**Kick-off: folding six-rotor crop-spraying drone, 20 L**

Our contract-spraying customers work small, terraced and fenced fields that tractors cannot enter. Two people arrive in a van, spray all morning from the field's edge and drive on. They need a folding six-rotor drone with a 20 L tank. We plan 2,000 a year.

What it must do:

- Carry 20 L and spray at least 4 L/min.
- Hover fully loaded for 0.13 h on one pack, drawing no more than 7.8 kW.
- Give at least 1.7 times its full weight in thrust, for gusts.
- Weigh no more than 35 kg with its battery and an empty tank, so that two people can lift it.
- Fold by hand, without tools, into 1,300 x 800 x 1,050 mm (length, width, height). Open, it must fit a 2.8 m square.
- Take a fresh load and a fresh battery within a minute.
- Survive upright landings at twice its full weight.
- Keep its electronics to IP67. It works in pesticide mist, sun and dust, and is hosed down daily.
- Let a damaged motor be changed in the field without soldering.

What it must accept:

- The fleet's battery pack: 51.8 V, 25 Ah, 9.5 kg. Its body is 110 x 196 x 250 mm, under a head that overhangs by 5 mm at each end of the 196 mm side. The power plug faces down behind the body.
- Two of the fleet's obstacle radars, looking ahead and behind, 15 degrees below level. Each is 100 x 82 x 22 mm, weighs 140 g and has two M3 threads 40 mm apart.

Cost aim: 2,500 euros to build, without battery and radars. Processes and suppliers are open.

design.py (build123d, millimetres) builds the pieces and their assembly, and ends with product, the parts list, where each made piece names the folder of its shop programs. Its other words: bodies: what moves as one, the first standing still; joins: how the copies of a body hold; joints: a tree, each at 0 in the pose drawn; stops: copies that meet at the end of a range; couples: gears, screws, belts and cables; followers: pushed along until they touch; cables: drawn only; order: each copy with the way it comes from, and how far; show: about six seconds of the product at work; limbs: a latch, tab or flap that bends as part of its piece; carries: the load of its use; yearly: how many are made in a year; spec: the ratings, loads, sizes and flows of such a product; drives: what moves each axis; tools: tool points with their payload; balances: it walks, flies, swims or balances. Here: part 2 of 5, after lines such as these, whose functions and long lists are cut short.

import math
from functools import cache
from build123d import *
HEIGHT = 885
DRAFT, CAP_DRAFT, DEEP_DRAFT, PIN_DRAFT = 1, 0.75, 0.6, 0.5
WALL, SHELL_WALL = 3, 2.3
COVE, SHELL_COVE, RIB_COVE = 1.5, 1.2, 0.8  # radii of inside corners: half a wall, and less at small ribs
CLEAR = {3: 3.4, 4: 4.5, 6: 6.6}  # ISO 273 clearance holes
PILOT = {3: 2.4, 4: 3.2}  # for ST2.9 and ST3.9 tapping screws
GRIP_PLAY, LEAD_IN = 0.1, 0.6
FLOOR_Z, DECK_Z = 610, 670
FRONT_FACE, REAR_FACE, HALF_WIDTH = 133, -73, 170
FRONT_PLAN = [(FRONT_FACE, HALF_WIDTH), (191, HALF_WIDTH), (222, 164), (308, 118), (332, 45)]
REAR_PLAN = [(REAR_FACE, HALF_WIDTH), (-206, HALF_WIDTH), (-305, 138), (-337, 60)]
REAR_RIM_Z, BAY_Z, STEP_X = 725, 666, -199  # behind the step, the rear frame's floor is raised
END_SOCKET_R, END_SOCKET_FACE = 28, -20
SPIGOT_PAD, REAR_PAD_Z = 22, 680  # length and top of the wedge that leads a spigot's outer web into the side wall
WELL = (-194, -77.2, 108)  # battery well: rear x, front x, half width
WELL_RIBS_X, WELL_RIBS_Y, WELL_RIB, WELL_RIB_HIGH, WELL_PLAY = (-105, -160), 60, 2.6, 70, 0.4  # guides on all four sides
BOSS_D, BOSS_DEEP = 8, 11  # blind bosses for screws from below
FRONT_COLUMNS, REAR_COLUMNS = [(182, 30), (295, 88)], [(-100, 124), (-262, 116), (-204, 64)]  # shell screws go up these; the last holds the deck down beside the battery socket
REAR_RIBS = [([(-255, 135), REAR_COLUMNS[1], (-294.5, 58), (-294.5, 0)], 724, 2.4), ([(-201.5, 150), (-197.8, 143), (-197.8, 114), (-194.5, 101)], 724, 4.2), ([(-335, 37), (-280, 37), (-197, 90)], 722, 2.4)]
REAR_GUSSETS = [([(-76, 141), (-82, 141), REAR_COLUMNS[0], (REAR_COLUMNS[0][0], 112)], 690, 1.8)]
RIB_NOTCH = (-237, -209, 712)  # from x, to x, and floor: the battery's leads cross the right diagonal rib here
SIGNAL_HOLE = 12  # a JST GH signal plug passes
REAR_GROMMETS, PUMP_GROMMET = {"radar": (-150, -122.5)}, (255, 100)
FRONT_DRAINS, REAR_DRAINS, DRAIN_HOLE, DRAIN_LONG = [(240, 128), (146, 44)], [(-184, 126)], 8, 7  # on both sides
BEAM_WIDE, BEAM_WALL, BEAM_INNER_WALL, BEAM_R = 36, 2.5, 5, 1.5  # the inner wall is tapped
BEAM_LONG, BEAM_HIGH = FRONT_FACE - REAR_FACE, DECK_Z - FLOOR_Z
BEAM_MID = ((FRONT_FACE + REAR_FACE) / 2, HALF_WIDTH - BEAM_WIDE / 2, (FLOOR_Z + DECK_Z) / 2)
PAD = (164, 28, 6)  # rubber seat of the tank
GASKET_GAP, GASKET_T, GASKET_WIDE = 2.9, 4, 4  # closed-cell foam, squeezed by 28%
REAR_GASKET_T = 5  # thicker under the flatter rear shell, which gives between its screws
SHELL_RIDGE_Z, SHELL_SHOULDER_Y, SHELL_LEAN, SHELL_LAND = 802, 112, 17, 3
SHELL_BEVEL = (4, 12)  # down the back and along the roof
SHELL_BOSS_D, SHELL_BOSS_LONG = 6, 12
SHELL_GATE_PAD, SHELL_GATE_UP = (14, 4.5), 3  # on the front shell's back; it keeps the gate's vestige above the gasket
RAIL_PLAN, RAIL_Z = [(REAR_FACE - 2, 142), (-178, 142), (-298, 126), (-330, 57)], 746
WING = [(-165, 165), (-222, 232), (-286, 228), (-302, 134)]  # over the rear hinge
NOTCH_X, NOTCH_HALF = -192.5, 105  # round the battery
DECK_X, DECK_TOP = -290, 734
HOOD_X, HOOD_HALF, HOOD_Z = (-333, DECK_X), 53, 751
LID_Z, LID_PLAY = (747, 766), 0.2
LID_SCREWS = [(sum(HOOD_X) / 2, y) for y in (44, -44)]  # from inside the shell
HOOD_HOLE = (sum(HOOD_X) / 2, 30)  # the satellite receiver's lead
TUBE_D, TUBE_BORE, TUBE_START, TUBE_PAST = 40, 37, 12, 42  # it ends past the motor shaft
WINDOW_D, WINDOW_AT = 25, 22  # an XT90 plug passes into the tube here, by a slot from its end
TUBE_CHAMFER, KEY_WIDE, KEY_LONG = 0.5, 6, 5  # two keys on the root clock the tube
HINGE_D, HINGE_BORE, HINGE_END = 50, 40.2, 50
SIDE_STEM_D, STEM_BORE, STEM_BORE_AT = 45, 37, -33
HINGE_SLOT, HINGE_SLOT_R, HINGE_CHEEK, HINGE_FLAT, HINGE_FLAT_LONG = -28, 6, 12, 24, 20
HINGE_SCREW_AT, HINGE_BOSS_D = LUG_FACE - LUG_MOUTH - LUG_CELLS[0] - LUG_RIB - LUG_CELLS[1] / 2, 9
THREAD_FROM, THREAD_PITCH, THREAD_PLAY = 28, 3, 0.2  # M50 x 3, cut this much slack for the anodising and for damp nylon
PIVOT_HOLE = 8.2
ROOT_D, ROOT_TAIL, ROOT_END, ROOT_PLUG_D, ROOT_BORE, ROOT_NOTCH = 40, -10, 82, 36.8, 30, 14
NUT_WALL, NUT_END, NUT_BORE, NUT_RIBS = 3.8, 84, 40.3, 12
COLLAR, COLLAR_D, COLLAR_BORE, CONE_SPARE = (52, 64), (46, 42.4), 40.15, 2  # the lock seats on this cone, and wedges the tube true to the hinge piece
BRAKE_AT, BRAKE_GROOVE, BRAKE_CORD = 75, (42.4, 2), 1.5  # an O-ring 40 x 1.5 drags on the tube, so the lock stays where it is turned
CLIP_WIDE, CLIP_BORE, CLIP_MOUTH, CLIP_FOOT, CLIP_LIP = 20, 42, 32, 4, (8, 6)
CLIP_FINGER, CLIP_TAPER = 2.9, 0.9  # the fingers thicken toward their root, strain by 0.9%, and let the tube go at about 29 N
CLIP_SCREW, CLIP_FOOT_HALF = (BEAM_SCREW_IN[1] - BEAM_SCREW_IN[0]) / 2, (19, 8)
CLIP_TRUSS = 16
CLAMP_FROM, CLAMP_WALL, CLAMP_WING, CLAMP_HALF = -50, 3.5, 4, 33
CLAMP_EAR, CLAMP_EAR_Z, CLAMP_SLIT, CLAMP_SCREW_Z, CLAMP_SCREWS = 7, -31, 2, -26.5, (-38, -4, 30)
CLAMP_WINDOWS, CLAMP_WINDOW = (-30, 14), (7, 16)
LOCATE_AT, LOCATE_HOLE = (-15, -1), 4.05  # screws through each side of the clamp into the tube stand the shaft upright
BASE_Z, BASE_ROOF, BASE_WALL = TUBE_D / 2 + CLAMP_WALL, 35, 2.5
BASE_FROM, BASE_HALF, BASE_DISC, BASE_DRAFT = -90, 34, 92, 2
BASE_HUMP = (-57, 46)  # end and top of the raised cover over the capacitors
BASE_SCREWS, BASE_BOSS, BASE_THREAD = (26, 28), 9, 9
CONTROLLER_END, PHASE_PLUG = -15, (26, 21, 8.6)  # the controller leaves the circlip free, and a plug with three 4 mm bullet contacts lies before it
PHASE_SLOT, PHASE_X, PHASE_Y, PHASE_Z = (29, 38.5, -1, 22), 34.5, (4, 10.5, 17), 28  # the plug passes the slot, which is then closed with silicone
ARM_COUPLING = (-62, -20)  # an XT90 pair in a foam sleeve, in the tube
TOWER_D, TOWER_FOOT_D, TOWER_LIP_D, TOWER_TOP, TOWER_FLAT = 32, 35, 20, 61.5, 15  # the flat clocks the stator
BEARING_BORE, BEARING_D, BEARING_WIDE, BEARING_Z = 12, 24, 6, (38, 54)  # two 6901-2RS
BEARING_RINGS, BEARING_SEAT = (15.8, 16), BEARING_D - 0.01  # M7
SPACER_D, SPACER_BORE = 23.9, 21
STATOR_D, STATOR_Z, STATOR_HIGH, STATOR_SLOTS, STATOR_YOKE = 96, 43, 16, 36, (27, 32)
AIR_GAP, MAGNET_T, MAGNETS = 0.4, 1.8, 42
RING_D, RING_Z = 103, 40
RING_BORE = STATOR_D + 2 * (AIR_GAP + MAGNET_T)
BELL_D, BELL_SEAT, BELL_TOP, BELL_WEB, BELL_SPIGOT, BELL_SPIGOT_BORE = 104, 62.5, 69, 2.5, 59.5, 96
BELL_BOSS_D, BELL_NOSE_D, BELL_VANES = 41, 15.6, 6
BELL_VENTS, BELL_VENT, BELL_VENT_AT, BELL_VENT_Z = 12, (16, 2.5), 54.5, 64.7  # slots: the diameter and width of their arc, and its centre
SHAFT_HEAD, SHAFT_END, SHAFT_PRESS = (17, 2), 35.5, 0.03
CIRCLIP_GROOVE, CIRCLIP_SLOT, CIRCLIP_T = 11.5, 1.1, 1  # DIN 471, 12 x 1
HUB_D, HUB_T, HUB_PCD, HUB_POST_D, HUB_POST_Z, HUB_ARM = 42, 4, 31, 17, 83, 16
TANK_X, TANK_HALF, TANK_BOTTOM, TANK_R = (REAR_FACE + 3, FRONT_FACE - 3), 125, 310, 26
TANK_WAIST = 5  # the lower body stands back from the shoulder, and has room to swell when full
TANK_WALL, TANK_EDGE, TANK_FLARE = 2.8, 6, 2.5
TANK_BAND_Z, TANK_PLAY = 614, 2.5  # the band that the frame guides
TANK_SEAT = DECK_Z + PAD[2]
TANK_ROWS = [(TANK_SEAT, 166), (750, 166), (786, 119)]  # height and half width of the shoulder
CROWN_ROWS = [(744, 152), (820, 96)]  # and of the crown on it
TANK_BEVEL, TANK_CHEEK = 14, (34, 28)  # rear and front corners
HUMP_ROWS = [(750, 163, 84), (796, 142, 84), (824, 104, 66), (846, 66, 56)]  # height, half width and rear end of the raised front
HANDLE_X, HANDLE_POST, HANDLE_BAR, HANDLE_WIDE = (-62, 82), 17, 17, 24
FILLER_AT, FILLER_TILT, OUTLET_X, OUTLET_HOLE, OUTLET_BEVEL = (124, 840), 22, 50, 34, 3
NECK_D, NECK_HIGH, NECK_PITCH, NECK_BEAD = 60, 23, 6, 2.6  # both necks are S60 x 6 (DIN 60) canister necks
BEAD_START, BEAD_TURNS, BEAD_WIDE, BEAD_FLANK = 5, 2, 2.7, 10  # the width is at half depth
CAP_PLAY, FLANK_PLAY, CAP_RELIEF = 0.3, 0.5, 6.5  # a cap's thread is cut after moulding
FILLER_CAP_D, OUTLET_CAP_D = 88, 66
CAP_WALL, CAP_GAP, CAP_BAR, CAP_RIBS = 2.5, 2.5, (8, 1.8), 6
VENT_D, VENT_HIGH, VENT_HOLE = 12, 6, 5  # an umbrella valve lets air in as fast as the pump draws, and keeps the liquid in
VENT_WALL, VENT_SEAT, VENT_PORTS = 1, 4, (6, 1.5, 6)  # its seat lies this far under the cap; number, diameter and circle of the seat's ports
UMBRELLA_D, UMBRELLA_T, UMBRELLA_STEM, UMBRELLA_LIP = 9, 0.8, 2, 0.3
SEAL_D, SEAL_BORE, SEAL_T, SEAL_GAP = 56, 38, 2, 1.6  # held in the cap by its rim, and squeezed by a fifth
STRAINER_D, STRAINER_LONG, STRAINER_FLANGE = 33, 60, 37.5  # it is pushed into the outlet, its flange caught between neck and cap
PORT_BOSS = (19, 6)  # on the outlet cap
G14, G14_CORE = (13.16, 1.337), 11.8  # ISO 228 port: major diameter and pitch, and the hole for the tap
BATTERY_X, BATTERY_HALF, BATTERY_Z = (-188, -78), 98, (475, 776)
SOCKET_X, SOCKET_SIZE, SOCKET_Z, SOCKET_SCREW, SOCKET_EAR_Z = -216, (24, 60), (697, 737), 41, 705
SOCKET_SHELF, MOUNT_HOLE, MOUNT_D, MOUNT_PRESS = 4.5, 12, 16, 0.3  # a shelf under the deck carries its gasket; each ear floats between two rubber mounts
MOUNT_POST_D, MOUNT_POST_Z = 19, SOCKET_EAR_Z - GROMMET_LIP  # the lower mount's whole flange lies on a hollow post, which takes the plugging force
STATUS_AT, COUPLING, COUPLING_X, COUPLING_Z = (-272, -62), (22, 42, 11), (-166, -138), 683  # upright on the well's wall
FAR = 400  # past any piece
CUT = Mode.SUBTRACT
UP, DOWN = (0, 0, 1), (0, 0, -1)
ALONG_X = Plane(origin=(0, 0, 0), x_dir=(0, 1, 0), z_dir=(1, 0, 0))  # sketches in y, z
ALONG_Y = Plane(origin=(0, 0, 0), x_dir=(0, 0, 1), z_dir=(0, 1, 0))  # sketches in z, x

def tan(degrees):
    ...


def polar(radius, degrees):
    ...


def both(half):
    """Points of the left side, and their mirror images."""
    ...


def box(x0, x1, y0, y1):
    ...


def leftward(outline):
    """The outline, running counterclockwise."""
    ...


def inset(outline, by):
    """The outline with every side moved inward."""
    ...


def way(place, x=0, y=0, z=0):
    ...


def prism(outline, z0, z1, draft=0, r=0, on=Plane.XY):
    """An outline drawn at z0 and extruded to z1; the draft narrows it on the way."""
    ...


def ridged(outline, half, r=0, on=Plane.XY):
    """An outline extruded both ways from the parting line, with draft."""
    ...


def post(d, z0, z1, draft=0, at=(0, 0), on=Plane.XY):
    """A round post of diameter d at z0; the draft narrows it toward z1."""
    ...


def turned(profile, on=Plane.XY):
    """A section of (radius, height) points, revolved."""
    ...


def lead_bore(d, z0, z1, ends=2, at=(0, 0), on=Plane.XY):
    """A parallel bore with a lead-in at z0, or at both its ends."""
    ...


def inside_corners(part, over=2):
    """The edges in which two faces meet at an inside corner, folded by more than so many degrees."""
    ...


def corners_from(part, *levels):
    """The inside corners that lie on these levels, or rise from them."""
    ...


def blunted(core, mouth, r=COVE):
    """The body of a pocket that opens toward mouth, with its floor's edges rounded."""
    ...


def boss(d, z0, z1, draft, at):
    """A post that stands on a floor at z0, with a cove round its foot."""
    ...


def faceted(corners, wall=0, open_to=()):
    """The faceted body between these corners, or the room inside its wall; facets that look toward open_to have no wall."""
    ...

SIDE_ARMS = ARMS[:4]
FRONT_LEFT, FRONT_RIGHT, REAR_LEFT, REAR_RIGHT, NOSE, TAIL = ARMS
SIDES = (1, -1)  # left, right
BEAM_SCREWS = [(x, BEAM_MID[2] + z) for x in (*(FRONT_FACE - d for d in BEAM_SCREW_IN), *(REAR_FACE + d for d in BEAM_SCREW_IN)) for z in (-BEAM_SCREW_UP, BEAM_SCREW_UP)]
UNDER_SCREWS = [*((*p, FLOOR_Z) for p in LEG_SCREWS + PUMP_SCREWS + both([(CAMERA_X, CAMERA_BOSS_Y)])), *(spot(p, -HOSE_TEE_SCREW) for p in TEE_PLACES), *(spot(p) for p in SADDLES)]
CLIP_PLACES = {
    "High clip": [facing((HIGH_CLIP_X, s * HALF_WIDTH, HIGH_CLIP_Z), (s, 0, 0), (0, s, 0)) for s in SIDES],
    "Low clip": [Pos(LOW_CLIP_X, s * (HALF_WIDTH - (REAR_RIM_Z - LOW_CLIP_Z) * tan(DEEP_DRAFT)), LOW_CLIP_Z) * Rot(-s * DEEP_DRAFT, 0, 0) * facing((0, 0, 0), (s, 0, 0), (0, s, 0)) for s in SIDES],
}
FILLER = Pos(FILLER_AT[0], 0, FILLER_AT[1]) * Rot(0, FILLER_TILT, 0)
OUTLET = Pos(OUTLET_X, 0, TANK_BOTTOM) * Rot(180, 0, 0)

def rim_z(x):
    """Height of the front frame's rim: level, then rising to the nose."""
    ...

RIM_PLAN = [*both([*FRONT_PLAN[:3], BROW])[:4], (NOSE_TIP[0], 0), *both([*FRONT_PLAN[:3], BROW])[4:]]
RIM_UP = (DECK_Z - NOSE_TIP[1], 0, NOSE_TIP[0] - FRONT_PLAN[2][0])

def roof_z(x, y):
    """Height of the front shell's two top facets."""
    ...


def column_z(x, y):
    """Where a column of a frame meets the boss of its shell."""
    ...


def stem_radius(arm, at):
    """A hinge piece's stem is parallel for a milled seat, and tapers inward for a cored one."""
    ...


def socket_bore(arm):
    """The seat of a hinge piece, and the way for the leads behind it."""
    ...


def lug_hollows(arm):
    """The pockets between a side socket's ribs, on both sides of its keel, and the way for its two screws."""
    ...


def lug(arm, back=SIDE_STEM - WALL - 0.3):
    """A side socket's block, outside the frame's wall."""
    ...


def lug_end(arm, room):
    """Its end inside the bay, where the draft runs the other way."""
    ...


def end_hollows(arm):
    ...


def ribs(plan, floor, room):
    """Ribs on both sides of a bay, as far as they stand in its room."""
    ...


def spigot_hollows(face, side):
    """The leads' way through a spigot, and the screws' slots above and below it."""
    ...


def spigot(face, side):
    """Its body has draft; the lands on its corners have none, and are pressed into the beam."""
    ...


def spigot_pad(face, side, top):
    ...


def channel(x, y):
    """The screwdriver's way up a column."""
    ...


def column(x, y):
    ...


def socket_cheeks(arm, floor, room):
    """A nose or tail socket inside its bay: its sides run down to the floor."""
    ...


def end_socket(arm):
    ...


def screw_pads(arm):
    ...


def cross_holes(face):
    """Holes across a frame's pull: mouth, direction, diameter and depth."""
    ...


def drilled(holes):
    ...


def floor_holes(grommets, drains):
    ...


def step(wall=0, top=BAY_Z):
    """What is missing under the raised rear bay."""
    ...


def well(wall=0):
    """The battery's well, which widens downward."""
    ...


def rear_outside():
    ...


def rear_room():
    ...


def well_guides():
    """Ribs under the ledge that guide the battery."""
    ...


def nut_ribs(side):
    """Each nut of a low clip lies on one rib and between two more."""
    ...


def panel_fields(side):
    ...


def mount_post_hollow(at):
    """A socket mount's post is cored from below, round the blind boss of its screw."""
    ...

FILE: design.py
@cache
def moulded_rear_frame():
    socket_posts = both([(SOCKET_X, SOCKET_SCREW)])
    with BuildPart() as frame:
        add([rear_outside(), *(lug(arm) for arm in SIDE_ARMS[2:]), end_socket(TAIL)])
        fillet([edge for edge in corners_from(frame.part, BAY_Z) if edge.center().Z > BAY_Z + 1 or abs(edge.center().Y) < END_SOCKET_R], COVE)
        add(rear_room(), mode=CUT)
        add(ribs(REAR_RIBS, BAY_Z + WALL, rear_room() & step(WALL, REAR_RIM_Z)) + ribs(REAR_GUSSETS, FLOOR_Z + WALL, rear_room()))
        add([piece for arm in SIDE_ARMS[2:] for piece in lug_end(arm, rear_room())])
        add([spigot_pad(REAR_FACE, s, REAR_PAD_Z) for s in SIDES])
        fillet([edge for edge in corners_from(frame.part, REAR_PAD_Z) if edge.center().Z > REAR_PAD_Z + 1], COVE)
        add(prism(box(*RIB_NOTCH[:2], -WELL[2] + 8, -SOCKET_SCREW - 14), REAR_RIM_Z, RIB_NOTCH[2], 10), mode=CUT)
        add([column(*p) for p in both(REAR_COLUMNS)])
        add(socket_cheeks(TAIL, BAY_Z, rear_room()))
        fillet(corners_from(frame.part, FLOOR_Z + WALL, BAY_Z + WALL), COVE)
        add([rib for s in SIDES for rib in nut_ribs(s)])
        add([field for s in SIDES for field in panel_fields(s)], mode=CUT)
        # battery well, with a ledge for the battery's head
        add(blunted(well(), DOWN), mode=CUT)
        mouth = inset(box(*BATTERY_X, -BATTERY_HALF, BATTERY_HALF), -WELL_PLAY)
        add(prism(mouth, REAR_RIM_Z - WALL, REAR_RIM_Z - WALL - COVE, -DRAFT, 3), mode=CUT)
        add([prism(mouth, REAR_RIM_Z - WALL, REAR_RIM_Z, r=3), prism(inset(mouth, -LEAD_IN), REAR_RIM_Z, REAR_RIM_Z - LEAD_IN, 45, 3 + LEAD_IN)], mode=CUT)
        add(well_guides())
        fillet([edge for edge in corners_from(frame.part, REAR_RIM_Z - WALL - WELL_RIB_HIGH) if edge.length > WELL_RIB and edge.center().X < BATTERY_X[1]], RIB_COVE)
        # the sockets' seats and pockets
        add(screw_pads(TAIL))
        add([*end_hollows(TAIL), *(hollow for arm in SIDE_ARMS[2:] for hollow in lug_hollows(arm))], mode=CUT)
        add([spigot(REAR_FACE, s) for s in SIDES])
        add([hollow for s in SIDES for hollow in spigot_hollows(REAR_FACE, s)], mode=CUT)
        under = [p for p in UNDER_SCREWS if p[0] < REAR_FACE]
        add([boss(BOSS_D, z + WALL, z + BOSS_DEEP + 2, DRAFT, (x, y)) for x, y, z in under])
        add([boss(MOUNT_POST_D, BAY_Z + WALL, MOUNT_POST_Z, DEEP_DRAFT, p) for p in socket_posts])
        add([channel(*p) for p in both(REAR_COLUMNS)], mode=CUT)
        add([post(CLEAR[3], DECK_Z, RAIL_Z, at=p) for p in both(REAR_COLUMNS)], mode=CUT)
        add([post(PILOT[4], z, z + BOSS_DEEP, at=(x, y)) for x, y, z in under], mode=CUT)
        add([post(PILOT[4], MOUNT_POST_Z, MOUNT_POST_Z - BOSS_DEEP - 2, at=p) for p in socket_posts], mode=CUT)
        add([mount_post_hollow(p) for p in socket_posts], mode=CUT)
        add(floor_holes(REAR_GROMMETS, REAR_DRAINS), mode=CUT)
        add(post(SIGNAL_HOLE, BAY_Z, BAY_Z + WALL, at=STATUS_AT), mode=CUT)  # the status lamp's lead; the lamp is bonded over it
    return frame.part


def make_rear_frame():
    with BuildPart() as frame:
        add(moulded_rear_frame())
        add([socket_bore(arm) for arm in SIDE_ARMS[2:]], mode=CUT)
        for hole in drilled(cross_holes(REAR_FACE)):
            add(hole, mode=CUT)
    return frame.part


def beam_holes(side):
    """A beam's screw holes, then its pilot holes for the leg socket and the hose saddles."""
    across = [(x - BEAM_MID[0], z - BEAM_MID[2]) for x, z in BEAM_SCREWS]
    below = [(x - BEAM_MID[0], y - side * BEAM_MID[1]) for x, y, z in UNDER_SCREWS if REAR_FACE < x < FRONT_FACE and y * side > 0]
    return across, below


def beam_section(side):
    with BuildSketch() as section:
        RectangleRounded(BEAM_WIDE, BEAM_HIGH, BEAM_R)
        with Locations((side * (BEAM_INNER_WALL - BEAM_WALL) / 2, 0)):
            RectangleRounded(BEAM_WIDE - BEAM_WALL - BEAM_INNER_WALL, BEAM_HIGH - 2 * BEAM_WALL, 1, mode=CUT)
    return section.sketch


def beam(side):
    across, below = beam_holes(side)
    section = ALONG_X * beam_section(side)
    with BuildPart() as part:
        extrude(section, amount=BEAM_LONG / 2, both=True)
        add([post(CLEAR[4], 0, side * BEAM_WIDE, at=(z, x), on=ALONG_Y) for x, z in across], mode=CUT)
        add([post(4, 0, -side * BEAM_WIDE, at=(z, x), on=ALONG_Y) for x, z in across], mode=CUT)  # M4
        add([post(PILOT[4], -BEAM_HIGH, -BEAM_HIGH / 2 + 2 * BEAM_WALL, at=p) for p in below], mode=CUT)
    return part.part


def make_left_beam():
    return beam(1)


def make_right_beam():
    return beam(-1)


def make_seat_pad():
    with BuildPart() as pad:
        with BuildSketch():
            RectangleRounded(*PAD[:2], 4)
        extrude(amount=PAD[2])
    return pad.part


def clip_centre(name, arm):
    """A clip's ring lies where the folded tube comes to rest."""
    folded = CLIP_PLACES[name][0].inverse() * arm.hinge * Rot(0, 0, arm.fold)
    start, along = folded.position, Vector(way(folded, 1))
    middle = start - along * (start.Z / along.Z)
    skew = CLIP_WIDE / 2 * abs(along.X / along.Z) + TUBE_D / 2 / abs(along.Z)
    return middle.X + CLIP_BORE / 2 - skew, middle.Y


CLIP_CENTRES = {"Low clip": clip_centre("Low clip", FRONT_LEFT), "High clip": clip_centre("High clip", REAR_LEFT)}


def clip_holes():
    return [post(CLEAR[4], 0, CLIP_FOOT + 1, at=(0, s * CLIP_SCREW), on=ALONG_X) for s in SIDES]


def clip(name):
    """A stowage clip: x out from the body, y up."""
    centre, (long, high) = CLIP_CENTRES[name], CLIP_FOOT_HALF
    back, half = centre[0] - CLIP_BORE / 2, CLIP_WIDE / 2
    mouth = math.sqrt(CLIP_BORE**2 - CLIP_MOUTH**2) / 2
    truss = [(1, 1 - high), (back - 0.3, centre[1] - 7), (back - 0.3, centre[1] + 7), (1, high - 1)]
    with BuildPart() as part:
        add(prism(truss, 0, CLIP_TRUSS / 2, DEEP_DRAFT))
        add(prism(inset(truss, WALL - 0.5), CLIP_TRUSS / 2, 1.2, DRAFT), mode=CUT)
        add(prism(box(-1, CLIP_FOOT + 0.1, -high, high), 0, long, DEEP_DRAFT))
        add(post(CLIP_BORE + 2 * CLIP_FINGER, 0, half, DEEP_DRAFT, (centre[0] - CLIP_TAPER, centre[1])))
        fillet([edge for edge in inside_corners(part.part) if edge.center().X > 2 * CLIP_FOOT or abs(edge.center().Y) < high - 1.5], SHELL_COVE)
        mirror(about=Plane.XY)
        add(prism(box(centre[0] + mouth, FAR, -FAR, FAR), -half, half), mode=CUT)
        for s in SIDES:  # lips that lead the tube in
            x, y, (out, flare) = centre[0] + mouth, centre[1] + s * CLIP_MOUTH / 2, CLIP_LIP
            add(ridged([(x - 0.5, y + s * 0.7), (x, y), (x + out, y + s * flare), (x + out - 1.4, y + s * (flare + 1.8)), (x - 0.5, y + s * 3)], half))
        split(bisect_by=ALONG_X)
        add([*(post(CLIP_BORE, 0, s * half, -DEEP_DRAFT, centre) for s in SIDES), *clip_holes()], mode=CUT)
    return part.part


def make_low_clip():
    return clip("Low clip")


def make_high_clip():
    return clip("High clip")


# Shells


def shell_corners():
    base = DECK_Z + GASKET_GAP
    lean = lambda z: FRONT_FACE + (z - base) * tan(SHELL_LEAN)
    shoulder = SHELL_RIDGE_Z
    for _ in range(12):  # where the roof meets the leaning back
        shoulder = roof_z(lean(shoulder), SHELL_SHOULDER_Y)
    rim = [(x, y, rim_z(x) + GASKET_GAP) for x, y in RIM_PLAN]
    brow, tip = ((x, y, z + SHELL_LAND) for x, y, z in rim[3:5])
    edges = [((lean(shoulder), SHELL_SHOULDER_Y, shoulder), rim[0], brow), ((lean(SHELL_RIDGE_Z), 0, SHELL_RIDGE_Z), (FRONT_FACE, 0, base), tip)]
    bevel = [tuple(Vector(top) + (Vector(end) - Vector(top)) * by / abs(end[k] - top[k])) for top, *ends in edges for end, by, k in zip(ends, SHELL_BEVEL, (2, 0))]
    return [*rim, *both([brow, *bevel[:2]]), tip, *bevel[2:]]


def shell_bosses(columns):
    return [post(SHELL_BOSS_D, column_z(*p) + SHELL_BOSS_LONG - 1.3, column_z(*p), DRAFT, p) for p in both(columns)]


def shell_pilots(columns):
    return [post(PILOT[3], column_z(*p), column_z(*p) + SHELL_BOSS_LONG - SHELL_WALL - 0.2, at=p) for p in both(columns)]


def roof_boss(stem, x, y):
    """A boss with a cove where it meets the front shell's sloping roof."""
    z = roof_z(x, y)
    roof = Plane(origin=(x, y, z), z_dir=(z - roof_z(x + 1, y), z - roof_z(x, y + 1), 1))
    with BuildPart() as part:
        add([stem.split(roof.offset(-1), keep=Keep.BOTTOM), post(2 * SHELL_BOSS_D, -SHELL_WALL, -1, on=roof)])
        fillet(inside_corners(part.part), SHELL_COVE)
        add(faceted(shell_corners(), SHELL_WALL / 2), mode=Mode.INTERSECT)
    return part.solid()


def make_front_shell():
    with BuildPart() as shell:
        add(faceted(shell_corners()))
        add(faceted(shell_corners(), SHELL_WALL + SHELL_COVE, (DOWN, -Vector(RIM_UP))).offset_3d([], SHELL_COVE, kind=Kind.ARC), mode=CUT)
        add([roof_boss(stem, *p) for stem, p in zip(shell_bosses(FRONT_COLUMNS), both(FRONT_COLUMNS))])
        add(shell_pilots(FRONT_COLUMNS), mode=CUT)
        with BuildSketch(ALONG_X.offset(FRONT_FACE)):
            with Locations((0, DECK_Z + GASKET_GAP)):
                Trapezoid(*SHELL_GATE_PAD, 80, align=(Align.CENTER, Align.MIN))
        extrude(amount=SHELL_WALL)
    return shell.part


def rim_band(low, high):
    """All that lies between two heights above the front rim."""
    line = [(rim_z(x), x) for x in (0, FRONT_PLAN[2][0], FAR + 50)]
    return prism([*((z + low, x) for z, x in line), *((z + high, x) for z, x in reversed(line))], -FAR, FAR, on=ALONG_Y)


def make_front_gasket():
    with BuildPart() as gasket:
        add(rim_band(0, GASKET_T))
        add(prism(RIM_PLAN, FLOOR_Z, HEIGHT), mode=Mode.INTERSECT)
        add(prism(inset(RIM_PLAN, GASKET_WIDE), FLOOR_Z, HEIGHT), mode=CUT)
    return gasket.part


def rear_shell_body(wall=0):
    """The rear shell's outside, or the room inside its wall."""
    base = REAR_RIM_Z + GASKET_GAP
    corners = both([*((*p, z) for p in REAR_PLAN for z in (base, base + SHELL_LAND)), *((*p, RAIL_Z) for p in RAIL_PLAN)])
    body = faceted(corners, wall, (DOWN,))
    body = body.cut(prism(inset(box(DECK_X, 0, -NOTCH_HALF - 1, NOTCH_HALF + 1), -wall), RAIL_Z + 1, DECK_TOP - wall, 3, 6 + wall))
    body = body.fuse(prism(inset(box(HOOD_X[0], HOOD_X[1] + 1, -HOOD_HALF, HOOD_HALF), wall), base + 1, HOOD_Z - wall, DRAFT, 6 - wall))
    return body.cut(prism(inset(box(NOTCH_X - 0.4, 0, -NOTCH_HALF - 0.4, NOTCH_HALF + 0.4), -wall), RAIL_Z + 1, base - 1, DRAFT, 0 if wall else 3))


def make_rear_shell():
    base = REAR_RIM_Z + GASKET_GAP
    with BuildPart() as shell:
        add(prism(WING, base, base + SHELL_WALL, 3, 4))
        mirror(about=Plane.XZ)
        add(rear_shell_body())
        add(rear_shell_body(SHELL_WALL), mode=CUT)
        add(shell_bosses(REAR_COLUMNS))
        fillet([edge for edge in inside_corners(shell.part, over=60) if edge.center().Z > DECK_TOP - 1 or abs(edge.center().Y) < NOTCH_HALF], SHELL_COVE)
        add(shell_pilots(REAR_COLUMNS), mode=CUT)
        with BuildSketch(Plane.XY.offset(DECK_TOP)):  # the battery socket stands through the deck
            with Locations((SOCKET_X, 0)):
                RectangleRounded(SOCKET_SIZE[0] + 2, SOCKET_SIZE[1] + 2, 4)
        extrude(amount=-SHELL_WALL, mode=CUT)
        add([post(SIGNAL_HOLE, DECK_TOP, HOOD_Z, at=HOOD_HOLE), *(post(CLEAR[3], DECK_TOP, HOOD_Z, at=p) for p in LID_SCREWS)], mode=CUT)
    return shell.part


def make_hood_lid():
    seat = (LID_Z[0] - REAR_RIM_Z - GASKET_GAP - 1) * tan(DRAFT) - LID_PLAY
    outline = inset(box(HOOD_X[0], HOOD_X[1] + 1, -HOOD_HALF, HOOD_HALF), seat)
    with BuildPart() as lid:
        add(prism(inset(outline, -SHELL_WALL), *LID_Z, DRAFT, 6 + SHELL_WALL - seat))
        fillet(lid.faces().sort_by(Axis.Z)[-1].edges(), 2)
        add(prism(outline, LID_Z[0], LID_Z[1] - SHELL_WALL, DRAFT, 6 - seat), mode=CUT)
        add([post(SHELL_BOSS_D + 0.4, LID_Z[1] - 1, HOOD_Z, DRAFT, p) for p in LID_SCREWS])
        fillet(inside_corners(lid.part), SHELL_COVE)
        add([post(PILOT[3], HOOD_Z, LID_Z[1] - SHELL_WALL, at=p) for p in LID_SCREWS], mode=CUT)
    return lid.part


REAR_GASKET = [*both(REAR_PLAN), (REAR_FACE, -NOTCH_HALF), (NOTCH_X, -NOTCH_HALF), (NOTCH_X, NOTCH_HALF), (REAR_FACE, NOTCH_HALF)]


def make_rear_gasket():
    with BuildPart() as gasket:
        with BuildSketch():
            Polygon(*leftward(REAR_GASKET), align=None)
            Polygon(*inset(REAR_GASKET, GASKET_WIDE), align=None, mode=CUT)
        extrude(amount=REAR_GASKET_T)
    return gasket.part


def make_socket_gasket():
    with BuildPart() as gasket:
        with BuildSketch():
            RectangleRounded(*(side + 2 * SOCKET_SHELF for side in SOCKET_SIZE), 3 + SOCKET_SHELF)
            RectangleRounded(*SOCKET_SIZE, 3, mode=CUT)
        extrude(amount=REAR_GASKET_T)
    return gasket.part


# Tank


def rounded(corners, wall):
    """A faceted body with round edges, or the room inside its wall."""
    core = faceted(corners, TANK_EDGE)
    return core.offset_3d([], TANK_EDGE - wall, kind=Kind.ARC)


def neck(wall, foot, end=0):
    """A neck under its thread, with a flared foot; end: the bevel of a closed end."""
    r, start, high = NECK_D / 2 - NECK_BEAD - wall, TANK_FLARE - wall * tan(15), NECK_HIGH
    top = [(r, high - end - wall * tan(22.5)), (r - end + wall * (1 - tan(22.5)), high - wall), (0, high - wall)] if end else [(r, high), (0, high)]
    return turned([(0, -foot), (r + (start + foot) * tan(30), -foot), (r, start), *top])


def bead_half(r, play=0):
    """Half the thread's width at a radius."""
    return (BEAD_WIDE + play) / 2 + ((NECK_D - NECK_BEAD) / 2 - r) * tan(BEAD_FLANK)


def bead(start, turns, crest=NECK_D / 2, play=0):
    """Turns of a neck's right-handed thread, or with play, of the groove that it runs in."""
    root = NECK_D / 2 - NECK_BEAD - 0.35
    with BuildPart() as turn:
        with BuildSketch(Plane.XZ):
            Polygon(*((r, s * bead_half(r, play)) for r, s in ((root, -1), (crest, -1), (crest, 1), (root, 1))), align=None)
        sweep(path=Helix(NECK_PITCH, NECK_PITCH, (root + crest) / 2), is_frenet=True)
    return [Pos(0, 0, start + k * NECK_PITCH) * turn.part for k in range(turns)]


@cache
def tank_body(wall=0):
    """The tank's outside, or the room inside its wall."""
    rear, front = TANK_X
    lean = lambda z: front + (z - TANK_SEAT) * tan(SHELL_LEAN)
    slant = lambda x: FILLER_AT[1] - (x - FILLER_AT[0]) * tan(FILLER_TILT)
    brow = next(z for z in range(HEIGHT, FLOOR_Z, -1) if slant(lean(z)) >= z)
    cheek = lambda z, y, back=0: [(lean(z) - TANK_CHEEK[0] - back, y, z), (lean(z) - back, y - TANK_CHEEK[1], z)]
    shoulder = [p for z, y in TANK_ROWS for p in ((rear, y - TANK_BEVEL, z), (rear + TANK_BEVEL, y, z), *cheek(z, y))]
    crown = [p for z, y in CROWN_ROWS for p in ((rear + 0.5, y - TANK_BEVEL, z), (rear + TANK_BEVEL, y, z), (FILLER_AT[0] - 20, y, z))]
    top, top_y, top_x = HUMP_ROWS[-1]
    crest_x = FILLER_AT[0] - (top - FILLER_AT[1]) / tan(FILLER_TILT)
    hump = [(x, y, z) for z, y, x in HUMP_ROWS] + [p for z, y, x in HUMP_ROWS[:2] for p in cheek(z, y, 0.5)]
    hump += [(top_x - 22, top_y, CROWN_ROWS[1][0] - 14), (crest_x, top_y, top), (crest_x + 20, HUMP_ROWS[2][1], HUMP_ROWS[2][0]), (lean(brow) - 0.5, top_y, slant(lean(brow) - 0.5))]
    root_z, root_y = HUMP_ROWS[0][0] - 30, HUMP_ROWS[0][1]  # the hump starts inside the shoulder
    hump += [(HUMP_ROWS[0][2] - 16, root_y, root_z), (top_x - 46, top_y, root_z), *cheek(root_z, root_y, 0.5)]
    with BuildPart() as lower:
        with BuildSketch(Plane.XY.offset(TANK_BOTTOM + wall)):
            with Locations(((rear + front) / 2, 0)):
                RectangleRounded(front - rear - 2 * (TANK_WAIST + wall), 2 * (TANK_HALF - wall), TANK_R + 4 - wall)
        extrude(amount=TANK_SEAT + 20 - TANK_BOTTOM - wall)
        fillet(lower.faces().sort_by(Axis.Z)[0].edges(), TANK_R - wall)
    with BuildPart() as band:  # it swells out of the lower body, and runs into the shoulder's seat
        long, half = (front - rear) / 2 - TANK_WAIST - 1, TANK_HALF - 1
        guide = (BEAM_LONG / 2 - TANK_PLAY, HALF_WIDTH - BEAM_WIDE - TANK_PLAY)
        flared = guide[1] + TANK_FLARE + 4
        rows = [(TANK_BAND_Z - 8, long, half, 0.2), (TANK_BAND_Z + 4, *guide, 0.2), (TANK_SEAT - TANK_FLARE, *guide, 0.55), (TANK_SEAT + 4, guide[0], flared, 0.55), (TANK_SEAT + 8, guide[0], flared, -0.15), (TANK_SEAT + 23, long, flared, -0.15)]
        for z, x, y, shift in rows:
            with BuildSketch(Plane.XY.offset(z + shift * wall)):
                with Locations(((rear + front) / 2, 0)):
                    RectangleRounded(2 * (x - wall), 2 * (y - wall), TANK_R + 7 - wall)
        loft(ruled=True)
    with BuildPart() as handle:
        with BuildSketch(ALONG_Y):
            foot = CROWN_ROWS[1][0] - 12
            Polygon(*inset(box(foot - 2 * wall, HEIGHT, *HANDLE_X), wall), align=None)
            fillet(vertices().group_by(Axis.X)[-1], 10 - wall)
            with Locations((foot - 20, sum(HANDLE_X) / 2)):
                RectangleRounded(2 * (HEIGHT - HANDLE_BAR - foot + 20 + wall), HANDLE_X[1] - HANDLE_X[0] - 2 * (HANDLE_POST - wall), 4 + wall, mode=CUT)
        extrude(amount=HANDLE_WIDE / 2 - wall, both=True)
        fillet([e for e in handle.edges() if abs(e.center().Y) > 1 and e.center().Z > foot + 1], TANK_EDGE - wall)
    with BuildPart() as body:
        add([rounded(both(corners), wall) for corners in (shoulder, crown, hump)])
        add([lower.part, band.part, handle.part])
        near = [e for e in body.edges() if max(abs(v.Y) for v in e.vertices()) < HANDLE_WIDE]
        fillet([e for e in near for z in (CROWN_ROWS[1][0], top) if abs(e.center().Z + wall - z) < 0.01], TANK_FLARE + wall)  # the handle's roots
        add(FILLER * neck(wall, 20))
        add(OUTLET * neck(wall, 5, OUTLET_BEVEL))
    return body.part


def blown_tank():
    with BuildPart() as tank:
        add(tank_body())
        for at in (FILLER, OUTLET):
            for turn in bead(BEAD_START, BEAD_TURNS):
                add(at * turn)
    return tank.part


def make_tank():
    with BuildPart() as tank:
        add(blown_tank())
        add(tank_body(TANK_WALL), mode=CUT)
        add(post(OUTLET_HOLE, 0, NECK_HIGH, on=Plane(OUTLET)), mode=CUT)
    return tank.part

CAP_RIM, CAP_TOP = CAP_GAP - NECK_HIGH, SEAL_GAP + CAP_WALL
PORT_FACE = CAP_TOP + PORT_BOSS[1]
CAP_BORE, CAP_ROOT = NECK_D - 2 * (NECK_BEAD - CAP_PLAY), NECK_D + 2 * CAP_PLAY
CAP_RELIEF_D, CAP_BEVEL = CAP_ROOT + 0.1, 3
GROOVE_START = BEAD_START - NECK_PITCH - NECK_HIGH + FLANK_PLAY / 2 - 0.05  # its lower flank bears on the neck's thread


def screw_cap(d, threaded):
    """A ribbed cap on a neck that ends at z = 0; its seal lies between them."""
    with BuildPart() as cap:
        add(post(d, CAP_RIM, CAP_TOP, DRAFT))
        fillet(cap.faces().sort_by(Axis.Z)[-1].edges(), 1.5)
        with PolarLocations(d / 2 - 1, CAP_RIBS):
            add(post(4, CAP_RIM, CAP_TOP - 2, DRAFT))
        add(post(CAP_BORE, SEAL_GAP, CAP_RIM, -PIN_DRAFT), mode=CUT)
        add(post(CAP_RELIEF_D, CAP_RIM, CAP_RIM + CAP_BEVEL, 45), mode=CUT)  # both ends of the thread run out on a cone
        if threaded:
            for turn in bead(GROOVE_START, BEAD_TURNS + 2, CAP_ROOT / 2, FLANK_PLAY):
                add(turn.split(Plane.XY.offset(-1), keep=Keep.BOTTOM), mode=CUT)
            r = CAP_RELIEF_D / 2
            add(turned([(0, 0), (r, 0), (r, -CAP_RELIEF), (r - CAP_BEVEL, -CAP_RELIEF - CAP_BEVEL), (0, -CAP_RELIEF - CAP_BEVEL)]), mode=CUT)
    return cap.part


def filler_cap(threaded=True):
    wide, high = CAP_BAR
    with BuildPart() as cap:
        add(screw_cap(FILLER_CAP_D, threaded))
        add(post(FILLER_CAP_D - 2 * CAP_WALL, CAP_RIM, SEAL_GAP, DRAFT).cut(post(CAP_ROOT + 4.4, SEAL_GAP, CAP_RIM, PIN_DRAFT)), mode=CUT)  # hollow between grip and thread
        add(prism(box(-wide / 2, wide / 2, 2.5 - FILLER_CAP_D / 2, FILLER_CAP_D / 2 - 2.5), CAP_TOP, CAP_TOP + high, 10, 2))
        add(lead_bore(VENT_HOLE, SEAL_GAP, CAP_TOP + high, 1), mode=CUT)
    return cap.part


def make_filler_cap():
    return filler_cap()


def make_tank_vent():
    """Air comes down the stem into a chamber, and through the seat's ports into the tank."""
    top, seat, room = CAP_TOP + CAP_BAR[1], SEAL_GAP - VENT_SEAT, VENT_D - 2 * VENT_WALL
    ports, port_d, circle = VENT_PORTS
    with BuildPart() as vent:
        add([post(VENT_D, SEAL_GAP, SEAL_GAP - VENT_HIGH), post(VENT_HOLE - GRIP_PLAY, SEAL_GAP, top)])
        add(post(VENT_HOLE - 2 * VENT_WALL, top, SEAL_GAP - VENT_WALL), mode=CUT)
        add([post(room, SEAL_GAP - VENT_WALL, seat + VENT_WALL), post(room, seat, SEAL_GAP - VENT_HIGH)], mode=CUT)
        add(post(UMBRELLA_STEM, seat, seat + VENT_WALL), mode=CUT)
        with PolarLocations(circle / 2, ports):
            add(post(port_d, seat, seat + VENT_WALL), mode=CUT)
    return vent.part


def make_vent_umbrella():
    """The vent's rubber valve, shut; z = 0 is the seat. Suction lifts its rim off the ports, and a warm tank breathes out through the duckbill in its stem."""
    r, stem = UMBRELLA_D / 2, UMBRELLA_STEM / 2
    with BuildPart() as umbrella:
        add(turned([(0, -UMBRELLA_T), (stem, -UMBRELLA_T), (r, -UMBRELLA_LIP), (r, 0), (stem, 0), (stem, VENT_WALL),
                    (stem + UMBRELLA_LIP, VENT_WALL), (stem - UMBRELLA_LIP, VENT_WALL + UMBRELLA_T), (0, VENT_WALL + UMBRELLA_T)]))
        add(post(stem, -UMBRELLA_T, VENT_WALL + UMBRELLA_T - UMBRELLA_LIP), mode=CUT)  # the duckbill's slit is left undrawn
    return umbrella.part


def outlet_cap(threaded=True):
    with BuildPart() as cap:
        add(screw_cap(OUTLET_CAP_D, threaded))
        add(post(PORT_BOSS[0], CAP_TOP, PORT_FACE, DRAFT))
        add(post(G14[0], SEAL_GAP, PORT_FACE) if threaded else post(G14_CORE - 0.2, SEAL_GAP, PORT_FACE, DRAFT), mode=CUT)
    return cap.part


def make_outlet_cap():
    return outlet_cap()


def make_strainer():
    """Its cage; the mesh in the windows is left undrawn."""
    r = STRAINER_D / 2
    with BuildPart() as cage:
        add([post(STRAINER_FLANGE, 0, SEAL_GAP), post(OUTLET_HOLE + 0.08, 0, -TANK_WALL), post(STRAINER_D, 0, -STRAINER_LONG)])
        add(post(STRAINER_D - 3, SEAL_GAP, 2 - STRAINER_LONG), mode=CUT)
        with PolarLocations(0, 4):
            add(prism(box(r / 2, r, -7, 7), -TANK_WALL, 4 - STRAINER_LONG), mode=CUT)
    return cage.part


def make_cap_seal():
    with BuildPart() as seal:
        with BuildSketch():
            Circle(SEAL_D / 2)
            Circle(SEAL_BORE / 2, mode=CUT)
        extrude(amount=SEAL_T)
    return seal.part


# Arms: x along the arm from the pivot, y to the side that it folds to


def hinge_piece(arm):
    """Its axis is z; the pivot lies along x, and the open side faces +y."""
    r, bore, end = HINGE_D / 2, HINGE_BORE / 2, arm.stem
    tip, way_in = stem_radius(arm, end + 0.8), STEM_BORE / 2
    stem = [(tip - 0.8, end), (tip, end + 0.8), (arm.stem_d / 2, arm.face), *([(r, arm.face + HINGE_D - arm.stem_d)] if arm.side else [])]
    inside = [(bore + 0.5, HINGE_END), (bore, HINGE_END - 0.5), (bore, STEM_BORE_AT + 2), (way_in, STEM_BORE_AT), (way_in, end + 0.5), (way_in + 0.5, end)]
    with BuildPart() as piece:
        add(turned([*stem, (r, HINGE_END - 2), (r - 2, HINGE_END), *inside]))
        add(prism(box(HINGE_SLOT, FAR, -FAR, FAR), HINGE_CHEEK, FAR, on=ALONG_Y), mode=CUT)
        add(prism(box(HINGE_SLOT, FAR, -bore, bore), 0, FAR, r=HINGE_SLOT_R, on=ALONG_Y), mode=CUT)
        for s in SIDES:  # seats for the bolt's head and its nut
            add(prism(box(-HINGE_FLAT_LONG / 2 - 4, HINGE_FLAT_LONG / 2 + 4, s * HINGE_FLAT, s * FAR), -HINGE_FLAT_LONG / 2, FAR, r=HINGE_SLOT_R, on=ALONG_Y), mode=CUT)
        add(post(PIVOT_HOLE, -r, r, on=ALONG_X), mode=CUT)
        add(post(4, -r, r, at=(0, HINGE_SCREW_AT), on=ALONG_X) if arm.side else post(4, -r, r, at=(HINGE_SCREW_AT, 0), on=ALONG_Y), mode=CUT)  # M4
    return piece.part


def make_hinge_piece():
    return hinge_piece(FRONT_LEFT)


def make_end_hinge_piece():
    return hinge_piece(NOSE)


def root_bores():
    """The root's hollow, cored from the hinge end and from the tube end."""
    head = post(ROOT_BORE + 2.4, ROOT_TAIL, TUBE_START - 3, PIN_DRAFT, on=ALONG_X)
    notch = prism(box(0, ROOT_D, -ROOT_NOTCH / 2, ROOT_NOTCH / 2), ROOT_TAIL, TUBE_START - 3, PIN_DRAFT, on=ALONG_X)  # the leads turn through it when the arm folds
    return head.fuse(notch), post(ROOT_BORE + 0.6, ROOT_END, TUBE_START - 3, PIN_DRAFT, on=ALONG_X)


def make_arm_root():
    r, plug = ROOT_D / 2, ROOT_PLUG_D / 2
    with BuildPart() as root:
        with BuildSketch():
            with BuildLine():
                tail = (ROOT_TAIL, math.sqrt(r**2 - ROOT_TAIL**2))
                Polyline((0, r), (TUBE_START, r), (TUBE_START, plug), (ROOT_END - 1, plug), (ROOT_END, plug - 0.6), (ROOT_END, 0), (ROOT_TAIL, 0), tail)
                RadiusArc(tail, (0, r), r)  # a ball about the pivot, to turn in the channel
            make_face()
        revolve(axis=Axis.X)
        keys = prism(box(TUBE_START - 1, TUBE_START + KEY_LONG, -KEY_WIDE / 2, KEY_WIDE / 2), -r, r, r=1)
        add(keys.intersect(post(ROOT_D - 0.2, 0, ROOT_END, on=ALONG_X)).solids())
        add(root_bores(), mode=CUT)
        add(post(PIVOT_HOLE, -r, r), mode=CUT)
    return root.part


def arm_tube(arm):
    r, bore, end = TUBE_D / 2, TUBE_BORE / 2, arm.reach + TUBE_PAST
    notches = prism(box(0, TUBE_START + KEY_LONG + 0.5, -KEY_WIDE / 2 - 0.02, KEY_WIDE / 2 + 0.02), -r, r)
    with BuildPart() as tube:
        add(turned([(bore, TUBE_START), (r, TUBE_START), (r, end - TUBE_CHAMFER), (r - TUBE_CHAMFER, end), (bore, end)], ALONG_X))
        with BuildSketch():
            with Locations((end, 0)):
                SlotCenterToCenter(2 * (TUBE_PAST - WINDOW_AT), WINDOW_D)
        extrude(amount=TUBE_D, mode=CUT)
        add(arm.upright.inverse() * arm.hinge * notches, mode=CUT)
        add([post(LOCATE_HOLE, -r, r, at=(0, arm.reach + x), on=ALONG_Y) for x in LOCATE_AT], mode=CUT)
    return tube.part


def make_side_tube():
    return arm_tube(FRONT_LEFT)


def make_end_tube():
    return arm_tube(NOSE)


def make_lock_collar():
    """Its axis is z. It is bonded on the tube, just past the hinge piece."""
    bore = COLLAR_BORE / 2
    with BuildPart() as collar:
        add(turned([(bore + 0.5, COLLAR[0]), *((d / 2, z) for d, z in zip(COLLAR_D, COLLAR)), (bore, COLLAR[1]), (bore, COLLAR[0] + 0.5)]))
    return collar.part


def arm_lock(threaded=True):
    """Its axis is z. It screws over the hinge piece's end until its cone seats on the collar."""
    r, bore, mouth = HINGE_D / 2, NUT_BORE / 2, COLLAR_D[0] / 2
    step_z, cone_z = COLLAR[0] + NUT_WALL, COLLAR[1] + CONE_SPARE
    cone_r = mouth - (cone_z - COLLAR[0]) * (COLLAR_D[0] - COLLAR_D[1]) / 2 / (COLLAR[1] - COLLAR[0])
    flare, nut_r = (NUT_END - cone_z) * tan(CAP_DRAFT), r if threaded else mouth
    core = [(nut_r + (0 if threaded else 0.3), THREAD_FROM + (0.6 if threaded else 2.3)), (nut_r, COLLAR[0]), *([(mouth, COLLAR[0])] if threaded else [])]
    with BuildPart() as nut:
        add(turned([(0, THREAD_FROM), (r + NUT_WALL + 0.3, THREAD_FROM), (r + NUT_WALL, step_z - 2.7), (r + NUT_WALL - 2.7, step_z), (bore + NUT_WALL + flare, cone_z), (bore + NUT_WALL, NUT_END), (0, NUT_END)]))
        with PolarLocations(bore + NUT_WALL - 0.4, NUT_RIBS):  # finger ribs
            add(post(3.4, step_z - 1, NUT_END - 3, DRAFT))
        add(turned([(0, THREAD_FROM), (r + 0.6, THREAD_FROM), *core, (cone_r, cone_z), (bore + flare, cone_z), (bore, NUT_END), (0, NUT_END)]), mode=CUT)
        if threaded:
            add(post(BRAKE_GROOVE[0], BRAKE_AT - BRAKE_GROOVE[1] / 2, BRAKE_AT + BRAKE_GROOVE[1] / 2), mode=CUT)
    return nut.part


def make_arm_lock():
    return arm_lock()


def make_lock_ring():
    with BuildPart() as o_ring:
        Torus((TUBE_D + BRAKE_CORD) / 2, BRAKE_CORD / 2)
    return o_ring.part


# Rotor units: the origin is on the tube's axis under the shaft, x outward


def clamp_section():
    with BuildSketch() as section:
        Circle(BASE_Z)
        with Locations((0, BASE_Z - CLAMP_WING / 2)):
            Rectangle(2 * CLAMP_HALF, CLAMP_WING)
        with Locations((0, CLAMP_EAR_Z / 2)):
            Rectangle(2 * CLAMP_EAR, -CLAMP_EAR_Z)
        fillet(section.vertices(), 0.8)
        Circle((TUBE_D + GRIP_PLAY) / 2, mode=CUT)
    return section.sketch


BASE_POINTS = [(i * BASE_SCREWS[0], j * BASE_SCREWS[1]) for i in SIDES for j in SIDES]


def make_motor_clamp():
    section = ALONG_X.offset(CLAMP_FROM) * clamp_section()
    with BuildPart() as clamp:
        extrude(section, amount=TUBE_PAST - CLAMP_FROM, dir=(1, 0, 0))
        add(prism(box(-FAR, FAR, -CLAMP_SLIT / 2, CLAMP_SLIT / 2), CLAMP_EAR_Z, 0), mode=CUT)
        add(post(WINDOW_D, 0, BASE_Z, at=(WINDOW_AT, 0)), mode=CUT)
        add([post(CLEAR[4], BASE_Z - CLAMP_WING - 1, BASE_Z, at=p) for p in BASE_POINTS], mode=CUT)
        add([post(CLEAR[4], 0, -CLAMP_EAR, at=(CLAMP_SCREW_Z, x), on=ALONG_Y) for x in CLAMP_SCREWS], mode=CUT)
        add([post(4, 0, CLAMP_EAR, at=(CLAMP_SCREW_Z, x), on=ALONG_Y) for x in CLAMP_SCREWS], mode=CUT)  # M4
        add([post(4, -BASE_Z, BASE_Z, at=(0, x), on=ALONG_Y) for x in LOCATE_AT], mode=CUT)  # M4
        with BuildSketch(ALONG_Y):
            with Locations(*((0, x) for x in CLAMP_WINDOWS)):
                SlotOverall(CLAMP_WINDOW[1], CLAMP_WINDOW[0])
        extrude(amount=BASE_Z, both=True, mode=CUT)
    return clamp.part


def motor_base(stock=0):
    """The controller's housing, open below, with the bearing tower on its roof; stock is what the casting has over."""
    plan, roof = box(BASE_FROM, TUBE_PAST, -BASE_HALF, BASE_HALF), BASE_ROOF + BASE_WALL
    hump = box(BASE_FROM, BASE_HUMP[0], -BASE_HALF, BASE_HALF)
    with BuildPart() as base:
        add(prism(plan, BASE_ROOF, BASE_Z - stock, BASE_DRAFT, 7))
        add(prism(plan, BASE_ROOF, roof, BASE_DRAFT, 7))
        add(post(BASE_DISC, BASE_ROOF, roof, BASE_DRAFT))
        add(prism(inset(hump, 0.4), roof, BASE_HUMP[1], 4, 6.6))
        fillet(base.faces().sort_by(Axis.Z)[-1].edges(), 2.5)
        add(prism(inset(plan, BASE_WALL), BASE_Z - stock, BASE_ROOF, BASE_DRAFT, 4.5), mode=CUT)
        add(prism(inset(hump, BASE_WALL + 0.7), BASE_ROOF, BASE_HUMP[1] - BASE_WALL, 4, 4), mode=CUT)
        add([post(BASE_BOSS + 0.8, BASE_ROOF, BASE_Z - stock, BASE_DRAFT, p) for p in BASE_POINTS])
        add(post(TOWER_FOOT_D, roof, STATOR_Z + stock, BASE_DRAFT))
        add(prism(box(*PHASE_SLOT), BASE_ROOF, roof, BASE_DRAFT, 3), mode=CUT)
        if stock:  # cored, with draft
            add(post(TOWER_D + 3 * stock, roof, TOWER_TOP, DRAFT))
            add(post(BEARING_D - stock, BASE_ROOF, BEARING_Z[1] + BEARING_WIDE - stock, DRAFT), mode=CUT)
            add([post(3, BASE_Z - stock, BASE_ROOF - 2, DRAFT, p) for p in BASE_POINTS], mode=CUT)
        else:
            seat = BEARING_Z[1] + BEARING_WIDE
            add(post(TOWER_D, roof, TOWER_TOP))
            add(prism(box(TOWER_FLAT, TOWER_D, -TOWER_D, TOWER_D), STATOR_Z, TOWER_TOP), mode=CUT)
            chamfer(base.faces().sort_by(Axis.Z)[-1].edges(), LEAD_IN)
            add(turned([(0, BASE_ROOF), (BEARING_D / 2 + 0.5, BASE_ROOF), (BEARING_SEAT / 2, BASE_ROOF + 0.5), (BEARING_SEAT / 2, seat), (0, seat)]), mode=CUT)
            add([post(4, BASE_Z, BASE_Z + BASE_THREAD, at=p) for p in BASE_POINTS], mode=CUT)  # M4
            add([post(3.3, BASE_Z, BASE_ROOF, at=p) for p in BASE_POINTS], mode=CUT)
        add(post(TOWER_LIP_D, BASE_ROOF, TOWER_TOP), mode=CUT)
    return base.part


def make_motor_base():
    return motor_base()


def make_speed_controller():
    with BuildPart() as unit:
        add(prism(box(BASE_FROM + 5, CONTROLLER_END, -22, 22), BASE_Z + 0.5, BASE_ROOF, r=3))
        add([post(9, -20, 20, at=(BASE_ROOF + 3, x), on=ALONG_Y) for x in (BASE_FROM + 11, BASE_FROM + 22)])  # capacitors
    return unit.part


def make_phase_plug():
    long, wide, high = PHASE_PLUG
    with BuildPart() as plug:
        add(prism(box(PHASE_Y[1] - wide / 2, PHASE_Y[1] + wide / 2, PHASE_Z - high / 2, PHASE_Z + high / 2), CONTROLLER_END, CONTROLLER_END + long, r=3, on=ALONG_X))
    return plug.part


def make_arm_coupling():
    with BuildPart() as sleeve:
        add(post(TUBE_BORE + 0.08, *ARM_COUPLING, on=ALONG_X))
        chamfer(sleeve.edges().filter_by(GeomType.CIRCLE), 3)
    return sleeve.part


def stator_teeth():
    with BuildSketch() as teeth:
        Circle(STATOR_YOKE[1])
        Circle(STATOR_YOKE[0], mode=CUT)
        Circle(TOWER_D / 2 + 3)
        with PolarLocations(STATOR_YOKE[0] / 2 + 2, 6):
            Rectangle(STATOR_YOKE[0], 4)
        Circle(TOWER_D / 2 + 0.02, mode=CUT)
        with Locations((TOWER_FLAT + 0.02, 0)):
            Rectangle(2, TOWER_D / 2 - 2, align=(Align.MIN, Align.CENTER))
        with PolarLocations((STATOR_YOKE[1] + STATOR_D / 2) / 2 - 0.6, STATOR_SLOTS):
            Rectangle(STATOR_D / 2 - STATOR_YOKE[1] + 1.1, 3)
    return teeth.sketch


def make_stator():
    teeth = Plane.XY.offset(STATOR_Z) * stator_teeth()
    with BuildPart() as stator:
        extrude(teeth, amount=STATOR_HIGH, dir=UP)
    return stator.part


def make_winding():
    """The coils, drawn as the copper that fills the slots and passes over both ends of the teeth."""
    inner, outer, low, high = STATOR_YOKE[1] + 0.2, STATOR_D / 2 - 2, STATOR_Z - 2.5, STATOR_Z + STATOR_HIGH + 2.5
    with BuildPart() as winding:
        add(turned([(inner + 2, low), (outer - 2, low), (outer, low + 2), (outer, high - 2), (outer - 2, high), (inner + 2, high), (inner, high - 2), (inner, low + 2)]))
        with BuildSketch(Plane.XY.offset(STATOR_Z)):
            with PolarLocations((inner + outer) / 2, STATOR_SLOTS):
                Rectangle(outer - inner + 2, 3)
        extrude(amount=STATOR_HIGH, mode=CUT)
    return winding.part


def make_magnet_ring():
    with BuildPart() as ring:
        add(turned(box(RING_BORE / 2, RING_D / 2, RING_Z, BELL_SEAT)))
        with BuildSketch(Plane.XY.offset(STATOR_Z)):
            with PolarLocations(RING_BORE / 2 - MAGNET_T / 2 + 0.1, MAGNETS):
                Rectangle(MAGNET_T + 0.2, 5.5)
        extrude(amount=STATOR_HIGH)
    return ring.part


HUB_POINTS = [polar(HUB_PCD / 2, 45 + 90 * k) for k in range(4)]
BELL_SPIGOT_D = RING_BORE - 0.06  # bonded in the magnet ring
BELL_NOSE_Z = BEARING_Z[1] + BEARING_WIDE


def bell(stock=0):
    """The rotor's end cover, with fan vanes under it; stock is what the casting has over."""
    r, web, seat = BELL_D / 2, BELL_TOP - BELL_WEB, BELL_SEAT - stock
    spigot_r, nose_r, inner = BELL_SPIGOT_D / 2 + stock, BELL_NOSE_D / 2, BELL_SPIGOT_BORE / 2
    bore = [(BEARING_BORE / 2 - 0.8, BELL_TOP), (BEARING_BORE / 2 - 0.3, BELL_NOSE_Z - stock)] if stock else [(BEARING_BORE / 2, BELL_TOP), (BEARING_BORE / 2, BELL_NOSE_Z)]
    with BuildPart() as part:
        add(turned([*bore, (nose_r - 0.1, BELL_NOSE_Z - stock), (nose_r, BELL_SEAT), (BELL_BOSS_D / 2, BELL_SEAT), (BELL_BOSS_D / 2 + 0.4, web), (inner - 0.4, web), (inner, BELL_SPIGOT),
                    (spigot_r - 0.3, BELL_SPIGOT), (spigot_r - stock / 5, BELL_SPIGOT + 0.3), (spigot_r, seat), (r, seat), (r, BELL_SEAT), (r - 0.2, BELL_TOP - 1), (r - 1.2, BELL_TOP)]))
        with PolarLocations(0, BELL_VANES, 15):
            add(prism(box(BELL_BOSS_D / 2 - 1, inner + 0.5, -1.2, 1.2), web + 0.5, BELL_SEAT + 0.5, 3))
        if not stock:
            add([post(4, BELL_SEAT, BELL_TOP, at=p) for p in HUB_POINTS], mode=CUT)  # M4
            with PolarLocations(BELL_VENT_AT, BELL_VENTS):
                add(post(BELL_VENT[0], BELL_VENT_Z - BELL_VENT[1] / 2, BELL_VENT_Z + BELL_VENT[1] / 2), mode=CUT)
    return part.part


def make_bell():
    return bell()


def shaft_profile():
    """From the lower end to the head: radius and height."""
    r, groove, seat = BEARING_BORE / 2, CIRCLIP_GROOVE / 2, BEARING_Z[0]
    press, head = r + SHAFT_PRESS / 2, SHAFT_HEAD[0] / 2
    return [(r - 0.4, SHAFT_END), (r, SHAFT_END + 0.4), (r, seat - CIRCLIP_SLOT), (groove, seat - CIRCLIP_SLOT), (groove, seat), (r, seat), (r, BELL_NOSE_Z), (press, BELL_NOSE_Z + 0.5), (press, BELL_TOP),
            (head, BELL_TOP), (head, BELL_TOP + SHAFT_HEAD[1])]


def make_shaft():
    with BuildPart() as shaft:
        with BuildSketch(Plane.XZ):
            Polygon((0, SHAFT_END), *shaft_profile(), (0, BELL_TOP + SHAFT_HEAD[1]), align=None)
        revolve(axis=Axis.Z)
    return shaft.part


def ring(bore, d, high):
    with BuildPart() as part:
        with BuildSketch():
            Circle(d / 2)
            Circle(bore / 2, mode=CUT)
        extrude(amount=high)
    return part.part


SPACER_HIGH = BEARING_Z[1] - BEARING_Z[0] - BEARING_WIDE


def make_bearing_spacer():
    return ring(SPACER_BORE, SPACER_D, SPACER_HIGH)


def make_bearing_inner_ring():
    return ring(BEARING_BORE, BEARING_RINGS[0], BEARING_WIDE)


def make_bearing_outer_ring():
    return ring(BEARING_RINGS[1], BEARING_D, BEARING_WIDE)


def make_circlip():
    r = CIRCLIP_GROOVE / 2
    with BuildPart() as clip_ring:
        with BuildSketch():
            with Locations((0, 0.4)):
                Circle(r + 1.4)
            with Locations((-3.3, -6), (3.3, -6)):
                Circle(1.7)
            Circle(r, mode=CUT)
            Rectangle(3.3, 20, align=(Align.CENTER, Align.MAX), mode=CUT)
        extrude(amount=CIRCLIP_T)
    return clip_ring.part


def hub_pilot():
    """The shaft's head centres the hub in it."""
    return post(SHAFT_HEAD[0] + 0.3, BELL_TOP, BELL_TOP + HUB_T + 2, 3)
